Subject: Square clamp-lid glass jar for our kitchen range

Hello,

We sell kitchenware through about 300 shops and want a square clear glass storage jar with a hinged clamp lid. Customers will keep flour, pulses, coffee and the odd batch of pickles in it. We expect to sell 200,000 a year. It isn't for bottling or anything else under pressure.

It should hold at least 1.5 litres to the brim, and a 70 mm wide scoop must go straight in. With the lid shut, everything included, it has to stand in a space 155 mm wide, 135 mm deep and 200 mm high. Empty, it should weigh no more than 1.5 kg, because people lift it full with one hand.

The lid must stay on the jar when open and stay back by itself while someone scoops. One thumb should open and close it, with no more than 30 N. Shut, it must keep flour dry and hold water when turned upside down. Knocks in a cupboard mustn't open it.

The top of the lid should be white, to sit beside our white tableware, and mustn't stain or scratch in daily use. Whatever does the sealing must come off for washing without tools and go back on as easily.

The jar will see a freezer at -18 °C and a dishwasher at 70 °C, though not one straight after the other. Everything that touches food must comply with Regulation (EC) 1935/2004.

We're aiming at a cost of €3.50 per jar, packed, at our warehouse. How and where it's made is up to you.

Kind regards,
Purchasing, kitchen range

The designer's answer:

**A wide mouth on a square body**

The shelf space and the 1.5 litres settle the body first. I take it 122 mm square and 165 mm high, with 4 mm walls. Inside, the straight part is 114 mm square and 90 mm high, about 1.13 litres. The shoulder adds about 0.45 and the neck 0.13, so it holds 1.7 litres. At the same height, a 110 mm body would hold only about 1.4. Each extra millimetre of wall costs about 150 g, so I stay at 4 mm, with about 6 to 8.5 mm at the base.

The scoop needs 70 mm. I make the bore 81 mm, which leaves room for a skirt under the lid that centres it. The rim is 100 mm across and so is the lid.

At 200,000 a year the jar is pressed and blown soda-lime glass, bought from a glassworks. Such glass scatters by about 1%, so nothing may depend on a close fit to it. The lid could be moulded polypropylene, which is light and cheap, but it scratches, stains and creeps under a standing clamp load. Glazed stoneware resists all three. A pottery presses, glazes and fires it, with 1.5° of draft and rounded edges. It scatters as much as the glass, so only spring wire and rubber will hold it.

**Sealing two uneven faces**

Glass rim and fired lid are both slightly out of flat. Grinding them would cost money on every jar, so the gasket has to take up the error. It is silicone of about 30 Shore A, which stands the freezer, the dishwasher and food.

I expect the closure to press with about 110 N at the latch and 85 N at the hinge, an estimate to be tested. A flat gasket would spread these 195 N over the rim's flat face, 83 to 96 mm in diameter: about 1,800 mm², or 0.1 MPa. A V-shaped rib of 85 mm diameter, squeezed by 0.8 mm, touches over a band about 1.7 mm wide: some 450 mm², or 0.4 MPa. I choose the rib. It is 3.5 mm wide at the root and 2 mm high, so it stays upright under load. The gasket is 4 mm thick over the rib, and 0.8 mm is a squeeze of 20%.

The bore is 75.5 mm on a 77.5 mm skirt, a stretch of 2.6%, and that alone holds the gasket on. Its outer edge is free all round, so a finger can peel it off.

**A closure of bent wire**

The hinge and latch could be pressed steel bands with riveted pins. They would need press tools, loose pins and a riveting step. Bent wire makes its own pins and eyes, and the cost aim decides for it. Four of the five wire pieces share one 2.5 mm cold-drawn 304 stainless wire, with a yield of 1,100 MPa, and come off a CNC bender.

One ring lies in a groove in the glass neck and another in a groove round the lid, 20 mm above it. At the hinge, the neck ring's ends turn inward as hooks and the lid ring's eyes turn on them. The eyes have a 3 mm bore on 2.5 mm wire, and this play lets the lid settle level. The skirt has 1.75 mm of room all round in the mouth.

The open lid needs something soft to land on. By itself it would swing 205° and knock stoneware on the glass shoulder, and a chip could cut a hand or end up in the flour. So a silicone buffer, 24 mm wide and of about 60 Shore A, sits over the tops of both hinge legs and stops the lid at 182°, about 9 mm clear of the glass. From upright the lid's 1.7 N fall by 80 mm, which is 0.14 J. I estimate that this squeezes the buffer by 2 mm and turns the lid 8° further, while the glass is 23° away.

**195 N from one thumb**

The lever is 36.5 mm long from pivot to finger end, and the catch loop hangs on it 11.7 mm from the pivot. As a plain lever it would need 110 × 11.7 / 36.5 = 35 N to hold 110 N, which is over the limit, and something else to keep it shut. So I let it pass over centre. The thumb then gains leverage towards dead centre, and beyond it the loop's pull holds the lever shut, with its coils against the neck ring.

Pivot to loop pins is 11.7 mm, pivot to seated crossbar 17.0 mm, and the loop is 26.5 mm long. In line, 11.7 + 17.0 − 26.5 = 2.2 mm has to come from the gasket and the spring of the wires. I estimate the peak at 170 N. At rest the pull runs 5.4 mm inboard of the pivot, so opening starts at 110 × 5.4 / 36.5 = 16 N.

The loop's crossbar sits on a tongue of the lid ring, in a shallow seat 0.7 mm below the ring's level. It dips by 1 mm between the tongue's legs, so the tongue's tip stops it from sliding off. Even out there the pull stays about 3 mm inboard of the pivot.

The 170 N settles the wire. Each of the neck ring's two ears takes 85 N. At dead centre the pull leans inward and passes 12 mm from the ear's root: 85 × 12 / 1.53 mm³ = 670 MPa. In 2 mm wire it would be 1,300 MPa, and the ears would yield.

Shut, the lever points down and outward, where a thumb gets under it. The closure may turn on the round neck, so the shoulder's corners fall away from 102 mm upward. The lever then clears the glass by more than a millimetre even over a corner.

**Keeping wire on glass**

The neck ring has to open to pass a 101.5 mm bead on its way into a 94.5 mm groove, and then must not open again under load. A separate keeper, an oblong link of 1.6 mm wire, goes over both its ends and draws them together. The ring's arcs are overbent, so each half is a bow that the keeper pulls flat onto the glass. This takes up the scatter of the neck.

The hinge legs and tongue are also bent to stand high, so that shutting the lid loads them. The catch loop's length and the lever's distance from pins to coils set the squeeze, so both are gauged. All wire ends are chamfered by 0.3 mm, because hands pass them.

**Putting it together**

The lever is threaded onto one pin of the catch loop, and the loop's last bow is closed over a mandrel. The lever's ends then spring into the neck ring's ears. The gasket is stretched onto the lid, and the lid ring sprung into its groove. The neck ring goes onto the washed jar, and the keeper over its hooks. Then the lid is hung on upside down by its open eyes, which pliers close on the side away from the glass. Last, the buffer is snapped over the hinge legs from above.

**Against the brief**

- Capacity: met, 1.7 litres.
- Scoop: met, 81 mm bore.
- Space: met. It is 139 mm across hinge and lever, 122 mm the other way and 179 mm high.
- Mass: met, about 1.2 kg: 1.0 kg of glass, 150 g of lid, and some 50 g of wire and rubber.
- Lid stays on and stays back: met. It swings 182° and rests on its buffer, well past upright and clear of the glass. Nothing slows it on the way, and a lid flung back by hand lands harder than one that falls, so that is to be tested.
- Thumb force: to be tested. I estimate 12 to 17 N to close and 15 to 21 N to open. The loop also has to be swung off the tongue and laid back over it, which may take more than a thumb. If it does, the loop and tongue have to be reshaped before release.
- Knocks: to be tested. The lever has to go back through the 170 N peak to open, but that is the loop's pull: at the lever's end 15 to 21 N is enough. How hard a cupboard knock pushes there has to be worked out.
- Flour kept dry, and water upside down: both to be tested. A full jar pushes on the lid with about 9 N (1.6 kPa on 5,700 mm²), against 195 N of clamping.
- White lid: met. Stains and scratches: to be tested, though a glaze suits both.
- Gasket off and on without tools: met. It only has to stretch by 2.6%.
- Freezer and dishwasher: the materials suit both; to be tested on whole jars. Soda-lime glass won't take sudden changes.
- Food contact: to be tested for migration.
- €3.50: not costed, so still open. Glass, lid, wire, rubber, assembly, packing and freight have to be priced first. The unground rim, the shared wire, the hinge without loose pins and the bought glass and lid all serve it.

Some weak spots remain. The squeeze is uneven: on a dry rim the hinge side may fall just under 15%. How much further the hinge legs must be overbent to raise it is still to be worked out. If the latch's tolerances add up to about 1.75 mm of slack, the seal opens, and gauging has to prevent that. On the largest necks I estimate a lasting stress of about 710 MPa in the neck ring and 780 MPa in the keeper. A tight latch can leave about 640 MPa in the lever. All are under yield, but they miss the 600 MPa I'd like, and the model's wires still carry them. How much less the neck ring can be overbent and still grip the smallest neck, and how closely the latch can be gauged, has to be worked out on trial pieces.

design.py (build123d, millimetres) builds the pieces and their assembly, and ends with product, the parts list, where each made piece names the folder of its shop programs. Its other words: bodies: what moves as one, the first standing still; joins: how the copies of a body hold; joints: a tree, each at 0 in the pose drawn; after: joints that move first; holds_by: the pair that keeps a setting, or hand, or load; flexible: thin and springy; stops: copies that meet at the end of a range; followers: pushed along until they touch; order: each copy with the way it comes from, and how far; show: about six seconds of the product at work; set: formed after fitting; pushed: stays until it is moved on; bends: pressed aside as the other moves; yearly: how many are made in a year; spec: the ratings, loads, sizes and flows of such a product; turn: leaves its place by turning.

FILE: design.py
from math import acos, degrees, radians, sin, sqrt, tan

from build123d import *


# Jar
JAR_W, JAR_H, CORNER_R, HEEL_R = 122, 165, 25, 14
GLASS_WALL, GLASS_BASE = 4, 8.5
SHOULDER_Z = 102  # the corners fall away from here, so the shut lever clears the glass all round
SHOULDER = [(SHOULDER_Z, JAR_W, CORNER_R), (112, JAR_W, 26.5), (122, 121.5, 31.5),  # height, width, corner radius
            (129, 119, 37.5), (135, 113, 43), (139, 103, 46), (142.5, 88, 43.5)]
SHOULDER_DROP = 3.5  # of the inner face
RECESS_D, RECESS_FLAT_D, RECESS_DEPTH, BASE_MARK_D, BASE_MARK_DEPTH = 84, 72, 2.5, 42, 0.3
NECK_D, NECK_BLEND, SEAM_D, SEAM_Z = 99, 8, 98.5, 145
COLLAR_D, COLLAR_Z, RIM_BEAD_Z, RIM_D, RIM_R = 101.5, 148, 157.5, 100, 2
NECK_RING_Z = 153
NECK_GROOVE_D, MOUTH_D = 94.5, 81
GROOVE_W, GROOVE_R, GROOVE_FLARE = 2.8, 1.2, 0.1  # in jar and lid
EDGE_R, SMALL_R = 1, 0.4

# Gasket: the white taper under the lid, food grade, 30 Shore A. Its outer edge is free, so it peels off by hand.
# It is drawn free: on the skirt it stretches 2 across, and its sealing rib is squeezed on the flat rim
GASKET_D, GASKET_FOOT_D, GASKET_EDGE_H = 96.5, 94, 2.7
GASKET_BORE, GASKET_WEB, GASKET_T, SQUEEZE = 75.5, 2, 4, 0.8
SEAL_D, SEAL_W, SEAL_TIP_W = 85, 3.5, 0.5  # the rib is wider than high, so it stays upright when squeezed

# Lid, with heights from the gasket's seat
LID_D, LID_H, LID_EDGE_Z, LID_EDGE_R = 100, 11, 6.8, 2.1
DISH_D, DISH_FLAT_D, DISH_DEPTH = 89, 86, 0.5
LID_RING_Z, LID_GROOVE_D = 4.8, 93
BEAD_D, BEAD_Z = 99, 1.5
SKIRT_D, SKIRT_H, LID_WALL, DRAFT = 77.5, 7.5, 4, 1.5

# Wire forms: sizes are on the centre line, angles seen from the front, anticlockwise from +x
WIRE, KEEPER_WIRE, END_CHAMFER = 2.5, 1.6, 0.3
BEND_R, BOW_R = 2.75, 6
NECK_RUN_OUT, LID_RUN_OUT = 1, 0.5  # a ring's corners stand so far outside its circle
COIL_STEP = 3  # sideways, where a coil's legs cross
EYE_SEAT, COIL_SEAT = 0.2, 0.5  # under load each pin lies so far off the middle of its eye

# Hinge
HOOK_REACH, HOOK_ANGLE, KEEPER_REACH = 11.5, 163, 4.5
ROOT_L, LEG_RISE, LEG_ANGLE, EYE_WRAP, EYE_TAIL = 3, 0.5, 77, 240, 1
HINGE_Y, HOOK_END_Y, KEEPER_GAP, KEEPER_GRIP = 9, 6, 0.8, 0.05

# Buffer: white, 60 Shore A. It snaps over the tops of the hinge legs, and the open lid rests on it, clear of the glass
BUFFER_L, BUFFER_W, BUFFER_H, BUFFER_R = 11, 24, 8.5, 2
BUFFER_X, BUFFER_RISE = -56, 1.25  # its middle, from the lid ring's
BUFFER_SLOTS = [(-4.2, 6, -2.55, 0.25, WIRE), (-4.2, -0.8, -5, -2, WIRE),  # left, right, low, high, width: root, leg
                (-2, 6, -5, -2, 1.5)]  # slit, whose lips close under the root

# Latch. The pivot stands so far out that the lever shuts well past centre wherever the catch loop lies on the tongue
TONGUE_L, TONGUE_ANGLE, SEAT_DROP, PIVOT_X, PIVOT_RISE = 7.5, 3, 0.7, 59.5, 5.5  # the tongue's length counts from its seat
EAR_ANGLE, BRIDGE_ANGLE, BRIDGE_REACH = 69, 155, 5
SHANK_L, SHANK_ANGLE, ARM_L, ARM_ANGLE = 11.6, 258, 30, 306
TONGUE_Y, EAR_Y, LEVER_Y, CATCH_Y, LEVER_END_Y, CATCH_END_Y = 8.5, 10, 11.5, 14.2, 4, 5  # half widths
SAG_ANGLE = 14  # the crossbar dips between the tongue's legs, so the tongue's tip stops it above the pivot

# Spring of the wires: about 85 N at the hinge and 110 N at the latch squeeze the gasket by a fifth; dead centre takes 170 N.
# The wires are drawn shut
PRELOAD = 0.2  # of the catch loop into the tongue
ROOT_FREE, KNEE_FREE = 11, 8  # hinge legs
TONGUE_FREE, SEAT_FREE, EAR_FREE, PIN_FREE = -8, -4, -4, 6  # tongue up, ears down, catch pins up
BAND_FREE, CORNER_FREE, HOOK_FREE = 4, 2, 1  # each half ring is a bow that is drawn flat on its groove and grips it

# Travel in degrees
LEVER_OPEN, LEVER_MAX, LID_MAX = 120, 170, 182
CATCH_MIN, CATCH_LIFTED, CATCH_OPEN = -6, 95, 132.5


def polar(length, angle, y=0):
    """A step at an angle in the front view, and y towards the back."""
    return Vector(length, y, 0).rotate(Axis.Y, -angle)


def ring_corner(radius, y, side):
    """Where a ring turns outward, y in front of the middle; side is -1 at the hinge, 1 at the latch."""
    return Vector(side * sqrt(radius**2 - y**2), -y)


# Places in the shut jar
LID_Z = JAR_H + GASKET_T - SQUEEZE
NECK_RING_R, LID_RING_R = (NECK_GROOVE_D + WIRE) / 2, (LID_GROOVE_D + WIRE) / 2
NECK_CORNER_R, LID_CORNER_R = NECK_RING_R + NECK_RUN_OUT, LID_RING_R + LID_RUN_OUT
NECK_RING_AT, LID_RING_AT = Vector(0, 0, NECK_RING_Z), Vector(0, 0, LID_Z + LID_RING_Z)
HOOK_Y = HINGE_Y + BEND_R
HOOK_ROOT = NECK_RING_AT + (ring_corner(NECK_CORNER_R, HOOK_Y, -1).X, 0)
HINGE_AT = HOOK_ROOT + polar(HOOK_REACH, HOOK_ANGLE)
KEEPER_AT = HOOK_ROOT + polar(KEEPER_REACH, HOOK_ANGLE)
BUFFER_AT = LID_RING_AT + (BUFFER_X, 0, BUFFER_RISE)
PIVOT_AT = NECK_RING_AT + (PIVOT_X, 0, PIVOT_RISE)
CRANK = polar(SHANK_L, SHANK_ANGLE) + polar(BEND_R, SHANK_ANGLE - 90)  # from the lever's pins to its coils
CATCH_AT = PIVOT_AT + CRANK - polar(COIL_SEAT, ARM_ANGLE)
CATCH_L = LID_RING_AT.Z - SEAT_DROP + WIRE - PRELOAD - CATCH_AT.Z
CROSSBAR_AT = CATCH_AT + (0, 0, CATCH_L)

# Dead centre, in degrees: coils, pivot and seated crossbar are in line. Past it, the catch loop pulls the lever onto its stop.
# DRAW is the give there as a dip of the lid; most of it is in the wires
LOWER_ARM, UPPER_ARM = PIVOT_AT - CATCH_AT, CROSSBAR_AT - PIVOT_AT
PAST_CENTRE, CATCH_CENTRE = round(LOWER_ARM.get_angle(UPPER_ARM)), round(LOWER_ARM.get_angle(CROSSBAR_AT - CATCH_AT))
DRAW = round(degrees((LOWER_ARM.length + UPPER_ARM.length - CATCH_L) / (CROSSBAR_AT - HINGE_AT).X), 1)


def jar_form(neck_d, top, inset=0, floor=0, drop=0):
    """The outer form of the glass or, inset by its wall, the room inside."""
    with BuildPart() as form:
        with BuildSketch(Plane.XY.offset(floor)):
            RectangleRounded(JAR_W - 2 * inset, JAR_W - 2 * inset, CORNER_R - inset)
        extrude(amount=SHOULDER_Z - drop - floor)
        fillet(form.edges().group_by(Axis.Z)[0], HEEL_R - inset)
        for z, width, corner_r in SHOULDER:
            with BuildSketch(Plane.XY.offset(z - drop)):
                RectangleRounded(width - 2 * inset, width - 2 * inset, corner_r - inset)
        loft()
        with BuildSketch(Plane.XY.offset(SHOULDER_Z)):
            Circle(neck_d / 2)
        extrude(amount=top - SHOULDER_Z)
        fillet(form.edges(Select.NEW), NECK_BLEND)
    return form.part


def section(*corners):
    """A half section from its corners: diameter, height and, where it has one, the rounding."""
    with BuildSketch() as sketch:
        Polygon([(d / 2, z) for d, z, *_ in corners], align=None)
        for d, z, *rounding in corners:
            if rounding:
                fillet(sketch.vertices().sort_by_distance((d / 2, z))[0], *rounding)
    return sketch.sketch


def make_jar():
    high = NECK_RING_Z + WIRE / 2  # the ring bears under the rim bead
    low = high - GROOVE_W
    with BuildPart() as jar:
        add(jar_form(NECK_D, SEAM_Z))
        with BuildSketch(Plane.XZ):
            add(section(
                (0, SEAM_Z), (SEAM_D, SEAM_Z), (SEAM_D, COLLAR_Z, EDGE_R),  # neck, above the mould seam
                (COLLAR_D, COLLAR_Z + EDGE_R, EDGE_R), (COLLAR_D, low - GROOVE_FLARE, EDGE_R),  # collar
                (NECK_GROOVE_D, low, GROOVE_R), (NECK_GROOVE_D, high, GROOVE_R),  # wire groove
                (COLLAR_D, high + GROOVE_FLARE, EDGE_R), (COLLAR_D, RIM_BEAD_Z, NECK_BLEND),  # rim bead
                (RIM_D, JAR_H, RIM_R), (0, JAR_H)))  # flat sealing face
        revolve(axis=Axis.Z)
        add(jar_form(MOUTH_D, JAR_H, GLASS_WALL, GLASS_BASE, SHOULDER_DROP), mode=Mode.SUBTRACT)
        fillet(jar.edges().group_by(Axis.Z)[-1].sort_by(SortBy.RADIUS)[0], EDGE_R)
        with Locations((0, 0, RECESS_DEPTH / 2)):  # pushed-up base, with the mould's round mark
            Cone(RECESS_D / 2, RECESS_FLAT_D / 2, RECESS_DEPTH, mode=Mode.SUBTRACT)
        fillet(jar.edges(Select.LAST).filter_by(GeomType.CIRCLE), NECK_BLEND)
        with Locations((0, 0, RECESS_DEPTH)):
            Cylinder(BASE_MARK_D / 2, 2 * BASE_MARK_DEPTH, mode=Mode.SUBTRACT)
    return jar.part


def make_lid():
    low = LID_RING_Z - WIRE / 2  # the ring bears on the bead
    high, dish_z = low + GROOVE_W, LID_H - DISH_DEPTH
    roof_z, hollow_d, taper = dish_z - LID_WALL, SKIRT_D - 2 * LID_WALL, 2 * tan(radians(DRAFT))
    with BuildPart() as lid:
        with BuildSketch(Plane.XZ):
            add(section(
                (0, roof_z), (hollow_d - taper * roof_z, roof_z, LID_EDGE_R),  # hollow
                (hollow_d + taper * SKIRT_H, -SKIRT_H, EDGE_R), (SKIRT_D - taper * (SKIRT_H - GASKET_T), -SKIRT_H, EDGE_R),  # skirt
                (SKIRT_D, -GASKET_T), (SKIRT_D, 0, SMALL_R),  # open seat, without draft where the gasket grips
                (GASKET_D, 0, EDGE_R), (BEAD_D, BEAD_Z, EDGE_R), (BEAD_D, low - GROOVE_FLARE, EDGE_R),  # bead
                (LID_GROOVE_D, low, GROOVE_R), (LID_GROOVE_D, high, GROOVE_R),  # wire groove
                (LID_D, LID_EDGE_Z, LID_EDGE_R), (LID_D, LID_H, LID_EDGE_R),  # edge
                (DISH_D, LID_H, LID_EDGE_R), (DISH_FLAT_D, dish_z, LID_EDGE_R), (0, dish_z)))  # shallow dish
        revolve(axis=Axis.Z)
    return lid.part


def make_gasket():
    with BuildPart() as gasket:
        with BuildSketch(Plane.XZ):
            add(section(
                (GASKET_BORE, 0), (GASKET_BORE, -GASKET_WEB, SMALL_R),  # bore
                (SEAL_D - SEAL_W, -GASKET_WEB, SMALL_R), (SEAL_D - SEAL_TIP_W, -GASKET_T, SMALL_R),  # sealing rib
                (SEAL_D + SEAL_TIP_W, -GASKET_T, SMALL_R), (SEAL_D + SEAL_W, -GASKET_WEB, SMALL_R),
                (GASKET_FOOT_D, -GASKET_EDGE_H, SMALL_R), (GASKET_D, 0)))  # tapered edge
        revolve(axis=Axis.Z)
    return gasket.part


def make_buffer():
    with BuildPart() as buffer:
        with BuildSketch(Plane.XZ):
            RectangleRounded(BUFFER_L, BUFFER_H, BUFFER_R)
        extrude(amount=BUFFER_W / 2, both=True)
        for left, right, low, high, width in BUFFER_SLOTS:
            x, z = (left + right) / 2, (low + high) / 2
            with Locations((x, -HINGE_Y, z), (x, HINGE_Y, z)):
                Box(right - left, width, high - low, mode=Mode.SUBTRACT)
    return buffer.part


def ring_arc(radius, left, right):
    """The front half of a ring, between its corners."""
    short = degrees(acos(radius / left.length))
    start, end = left.normalized().rotate(Axis.Z, short), right.normalized().rotate(Axis.Z, -short)
    return Edge.make_three_point_arc(start * radius, (0, -radius), end * radius)


def coil(middle, heading_in, heading_out, hand):
    """Half a turn that steps aside, and the flat rest of the turn; hand is 1 clockwise, -1 anticlockwise."""
    start = middle + polar(BEND_R, heading_in + 90 * hand)
    half = Edge.make_tangent_arc(start, polar(1, heading_in), middle + polar(BEND_R, heading_in - 90 * hand, COIL_STEP * hand))
    return half, Edge.make_tangent_arc(half @ 1, half % 1, middle + polar(BEND_R, heading_out + 90 * hand, COIL_STEP * hand))


def neck_ring_line():
    left, right = ring_corner(NECK_CORNER_R, HOOK_Y, -1), ring_corner(NECK_CORNER_R, EAR_Y, 1)
    band = ring_arc(NECK_RING_R, left, right)
    hook = left + polar(HOOK_REACH, HOOK_ANGLE)
    over, under = coil(PIVOT_AT - NECK_RING_AT - polar(COIL_SEAT, EAR_ANGLE, EAR_Y), EAR_ANGLE, BRIDGE_ANGLE, 1)
    knee = over @ 0 - polar((over @ 0).Z / sin(radians(EAR_ANGLE)), EAR_ANGLE)
    bridge = under @ 1 + polar(BRIDGE_REACH, BRIDGE_ANGLE)
    with BuildLine() as line:
        FilletPolyline((hook.X, -HOOK_END_Y, hook.Z), hook, left, band @ 0, radius=BEND_R)  # hook: the hinge's pin
        add(band)
        FilletPolyline(band @ 1, right, knee, over @ 0, radius=BEND_R)  # the lever's coils nest under the knees and stop there
        add([over, under])  # ear
        FilletPolyline(under @ 1, bridge, (bridge.X, 0, bridge.Z), radius=BEND_R)  # bridge, clear of the glass
        mirror(about=Plane.XZ)
    return line.wire()


def lid_ring_line(wrap=EYE_WRAP):
    left, right = ring_corner(LID_CORNER_R, HINGE_Y, -1), ring_corner(LID_CORNER_R, TONGUE_Y, 1)
    band = ring_arc(LID_RING_R, left, right)
    middle = HINGE_AT - LID_RING_AT + (0, -HINGE_Y, EYE_SEAT)
    foot = middle + polar(BEND_R, LEG_ANGLE + 90)
    knee = foot + polar((LEG_RISE - foot.Z) / sin(radians(LEG_ANGLE)), LEG_ANGLE)
    seat = Vector(CATCH_AT.X, -TONGUE_Y, -SEAT_DROP)
    tip = seat + polar(TONGUE_L, TONGUE_ANGLE)
    with BuildLine() as line:
        eye = TangentArc(foot, middle + polar(BEND_R, LEG_ANGLE + 90 + wrap), tangent=foot - knee)
        Line(eye @ 1, eye @ 1 + (eye % 1) * (EYE_TAIL + BEND_R * radians(EYE_WRAP - wrap)))
        FilletPolyline(foot, knee, left - (ROOT_L, 0), left, band @ 0, radius=BEND_R)  # hinge leg
        add(band)
        FilletPolyline(band @ 1, right, right + (ROOT_L, 0), seat, tip, (tip.X, 0, tip.Z),
                       radius=[BEND_R, BEND_R, BOW_R, BOW_R])  # tongue, with a shallow seat for the catch loop
        mirror(about=Plane.XZ)
    return line.wire()


def lever_line():
    over, under = coil(CRANK - (0, LEVER_Y - COIL_STEP), ARM_ANGLE - 180, SHANK_ANGLE - 180, -1)
    finger = over @ 0 + polar(ARM_L, ARM_ANGLE)
    with BuildLine() as line:
        FilletPolyline((0, -LEVER_END_Y), (0, -LEVER_Y), under @ 1, radius=BEND_R)  # pin and shank
        add([under, over])  # the coil that carries the catch loop
        FilletPolyline(over @ 0, finger, (finger.X, 0, finger.Z), radius=BOW_R)  # arm and finger end
        mirror(about=Plane.XZ)
    return line.wire()


def catch_loop_line(spreads=(0, 0)):
    with BuildLine() as line:
        for spread in spreads:  # back leg, front leg
            bow = CenterArc((CATCH_Y - BOW_R, CATCH_L - BOW_R), BOW_R, spread, 90 + SAG_ANGLE - spread)
            leg = PolarLine(bow @ 0, CATCH_L - BOW_R - BEND_R + BOW_R * radians(spread), spread - 90)
            corner = JernArc(leg @ 1, leg % 1, BEND_R, -90)
            PolarLine(corner @ 1, CATCH_Y - BEND_R - CATCH_END_Y, spread - 180)  # pin
            mirror(about=Plane.YZ, mode=Mode.REPLACE)
        TangentArc(bow @ 1, (-(bow @ 1).X, (bow @ 1).Y), tangent=bow % 1)  # crossbar
    return Plane.YZ * line.wire()


def keeper_line():
    r, y = (WIRE + KEEPER_WIRE) / 2, HOOK_Y - KEEPER_GRIP
    with BuildLine() as line:
        Line((0, -KEEPER_GAP / 2, r), (0, -y, r))
        ThreePointArc((0, -y, r), (0, -y - r, 0), (0, -y, -r))
        Line((0, -y, -r), (0, 0, -r))
        mirror(about=Plane.XZ)
    return line.wire()


def wire_form(line, d):
    """Round wire along a centre line, with chamfered ends."""
    with BuildPart() as form:
        with BuildSketch(Plane(line @ 0, z_dir=line % 0)):
            Circle(d / 2)
        sweep(path=line)
        chamfer(form.faces().filter_by(GeomType.PLANE).edges(), END_CHAMFER)
    return form.part


def make_neck_ring():
    return wire_form(neck_ring_line(), WIRE)


def make_lid_ring():
    return wire_form(lid_ring_line(), WIRE)


def make_lever():
    return wire_form(lever_line(), WIRE)


def make_catch_loop():
    return wire_form(catch_loop_line(), WIRE)


def make_keeper():
    return wire_form(keeper_line(), KEEPER_WIRE)


if __name__ == "__main__":
    assembly = Compound(children=[
        Location((0, 0, 0)) * make_jar(),  # Jar-1
        Location(NECK_RING_AT) * make_neck_ring(),  # Neck ring-1
        Location(KEEPER_AT, (0, 180 - HOOK_ANGLE, 0)) * make_keeper(),  # Keeper-1
        Location((0, 0, LID_Z)) * make_lid(),  # Lid-1
        Location((0, 0, LID_Z)) * make_gasket(),  # Gasket-1
        Location(LID_RING_AT) * make_lid_ring(),  # Lid ring-1
        Location(PIVOT_AT) * make_lever(),  # Lever-1
        Location(CATCH_AT) * make_catch_loop(),  # Catch loop-1
        Location(BUFFER_AT) * make_buffer(),  # Buffer-1
    ])

# The wire is cold-drawn to a yield of 1100 MPa, and is not annealed
STAINLESS = {"material": "stainless steel 304", "finish": "stainless steel"}
product = {
    "name": "Square clamp-lid glass storage jar, 1.7 litres",
    "yearly": 200000,
    "pieces": {
        # Glass and ceramic are bought to size: a glassworks blows the jar, and a pottery presses, glazes and fires the lid
        "Jar": {"bought": "square soda-lime glass jar 1.7 l with wire bail neck", "material": "glass", "finish": "clear"},
        "Lid": {"bought": "glazed white stoneware lid 100 for wire bail jars", "material": "ceramic",
                "finish": "white ceramic", "grams": 150},
        "Gasket": {"folder": "gasket", "material": "silicone", "finish": "white plastic"},
        "Neck ring": {"folder": "neck_ring", **STAINLESS, "flexible": True},
        "Keeper": {"folder": "keeper", **STAINLESS},
        "Lid ring": {"folder": "lid_ring", **STAINLESS, "flexible": True, "set": True},
        "Lever": {"folder": "lever", **STAINLESS},
        "Catch loop": {"folder": "catch_loop", **STAINLESS, "set": True},
        "Buffer": {"folder": "buffer", "material": "silicone", "finish": "white plastic", "flexible": True},
    },
    "bodies": {"jar": ["Jar-1", "Neck ring-1", "Keeper-1"], "lid": ["Lid-1", "Gasket-1", "Lid ring-1", "Buffer-1"],
               "lever": ["Lever-1"], "catch": ["Catch loop-1"]},
    "joins": [
        ["Neck ring-1", "Jar-1", "snap"], ["Lid ring-1", "Lid-1", "snap"], ["Buffer-1", "Lid ring-1", "snap"],
        ["Keeper-1", "Neck ring-1", "clamp"],  # it draws the ring tight on the glass with about 20 N, latched or not
        ["Gasket-1", "Lid-1", "press"]],  # stretched on by 3%, and peeled off by its edge for washing
    "joints": [
        # The lever itself makes the draw; shut, it is pulled onto its stop, and unlatched it swings free
        {"name": "lever", "type": "hinge", "on": "jar", "moves": "lever", "at": PIVOT_AT, "axis": [0, -1, 0],
         "range": [0, LEVER_MAX], "after": {"lid": -DRAW}, "holds_by": ["Catch loop-1", "Lid ring-1"]},
        # The catch leaves the tongue with the lever up, and reaches its low end only with the lever down
        {"name": "catch", "type": "hinge", "on": "lever", "moves": "catch", "at": CATCH_AT, "axis": [0, 1, 0],
         "range": [CATCH_MIN, CATCH_OPEN], "after": {"lever": LEVER_OPEN}, "holds_by": ["Catch loop-1", "Lid ring-1"]},
        # The lever moves before the catch; the hinge legs then spring the lid about 6 degrees ajar
        {"name": "lid", "type": "hinge", "on": "jar", "moves": "lid", "at": HINGE_AT, "axis": [0, -1, 0],
         "range": [-DRAW, LID_MAX], "after": {"catch": CATCH_OPEN, "lever": LEVER_OPEN}, "holds_by": ["Catch loop-1", "Lid ring-1"]}],
    "followers": [{"joint": "catch", "between": ["Catch loop-1", "Lid ring-1", "Lid-1"], "pushed": True}],
    "stops": [{"joint": "lever", "at": 0, "between": ["Lever-1", "Neck ring-1"]},
              {"joint": "lever", "at": LEVER_MAX, "between": ["Lever-1", "Lid ring-1"]},  # further with the lid open
              {"joint": "catch", "at": CATCH_OPEN, "between": ["Catch loop-1", "Lever-1"]},
              {"joint": "lid", "at": -DRAW, "between": ["Gasket-1", "Jar-1"]},  # a soft seat, which already bears at 0
              {"joint": "lid", "at": LID_MAX, "between": ["Buffer-1", "Jar-1"]}],  # soft too
    "bends": [["Lid ring-1", "Catch loop-1"], ["Gasket-1", "Jar-1"], ["Buffer-1", "Jar-1"]],

    "order": [
        {"group": "latch", "steps": [
            {"put": ["Lever-1"]},
            # The front pin is threaded in, and the back bow is then closed over a mandrel, away from the glass
            {"put": ["Catch loop-1"], "path": [[0, -8, 0], [-15, 0, 0]]},
            # One pin of the lever goes in first, and the other is sprung 3 mm over its ear
            {"put": ["Neck ring-1"], "from": [-1, 0, 0], "travel": 20}]},
        {"group": "lid", "steps": [
            {"put": ["Lid-1"]},
            {"put": ["Gasket-1"], "from": [0, 0, -1], "travel": 15},
            # Each ring is spread by hand on the way to its groove
            {"put": ["Lid ring-1"], "turn": {"at": LID_RING_AT + (LID_D / 2, 0), "axis": [0, 1, 0], "angle": 30},
             "from": [1, 0, 1], "travel": 40}]},
        {"put": ["Jar-1"]},
        {"put": ["@latch"], "turn": {"at": CATCH_AT + polar(ARM_L / 2, ARM_ANGLE), "axis": [0, 1, 0], "angle": 25},
         "from": [1, 0, 1], "travel": 40},
        {"put": ["Keeper-1"], "from": polar(1, HOOK_ANGLE), "travel": 15},
        # The lid is hung on upside down by its open eyes, which pliers then close on the side away from the glass
        {"put": ["@lid"], "turn": {"at": HINGE_AT, "axis": [0, -1, 0], "angle": 180}, "from": polar(1, LEG_ANGLE), "travel": 40},
        # The buffer would not pass the hinge with the lid, so it comes last
        {"put": ["Buffer-1"], "from": [0, 0, 1], "travel": 15}],
    "show": [
        {"move": {"lever": PAST_CENTRE, "catch": CATCH_CENTRE, "lid": -DRAW}, "seconds": 0.3},
        {"move": {"lever": LEVER_OPEN, "catch": CATCH_LIFTED, "lid": 0}, "seconds": 0.6},
        {"move": {"catch": CATCH_OPEN}, "seconds": 0.4},
        {"move": {"lever": 0}, "seconds": 0.4},
        {"move": {"lid": LID_MAX}, "seconds": 1.4},
        {"move": {"lid": 0}, "seconds": 1.4},
        {"move": {"lever": LEVER_OPEN}, "seconds": 0.4},
        {"move": {"catch": CATCH_LIFTED}, "seconds": 0.4},
        {"move": {"lever": PAST_CENTRE, "catch": CATCH_CENTRE, "lid": -DRAW}, "seconds": 0.6},
        {"move": {"lever": 0, "catch": 0, "lid": 0}, "seconds": 0.3}],
    "spec": {"size": [140, JAR_W, 180], "grams": 1200, "celsius": [-20, 100],
             "loads": [{"joint": "lever", "newtons": 40},
                       {"on": "Lid ring-1", "newtons": 170, "way": [0, 0, -1], "at": LID_RING_AT + (CATCH_AT.X, 0)}]},
}
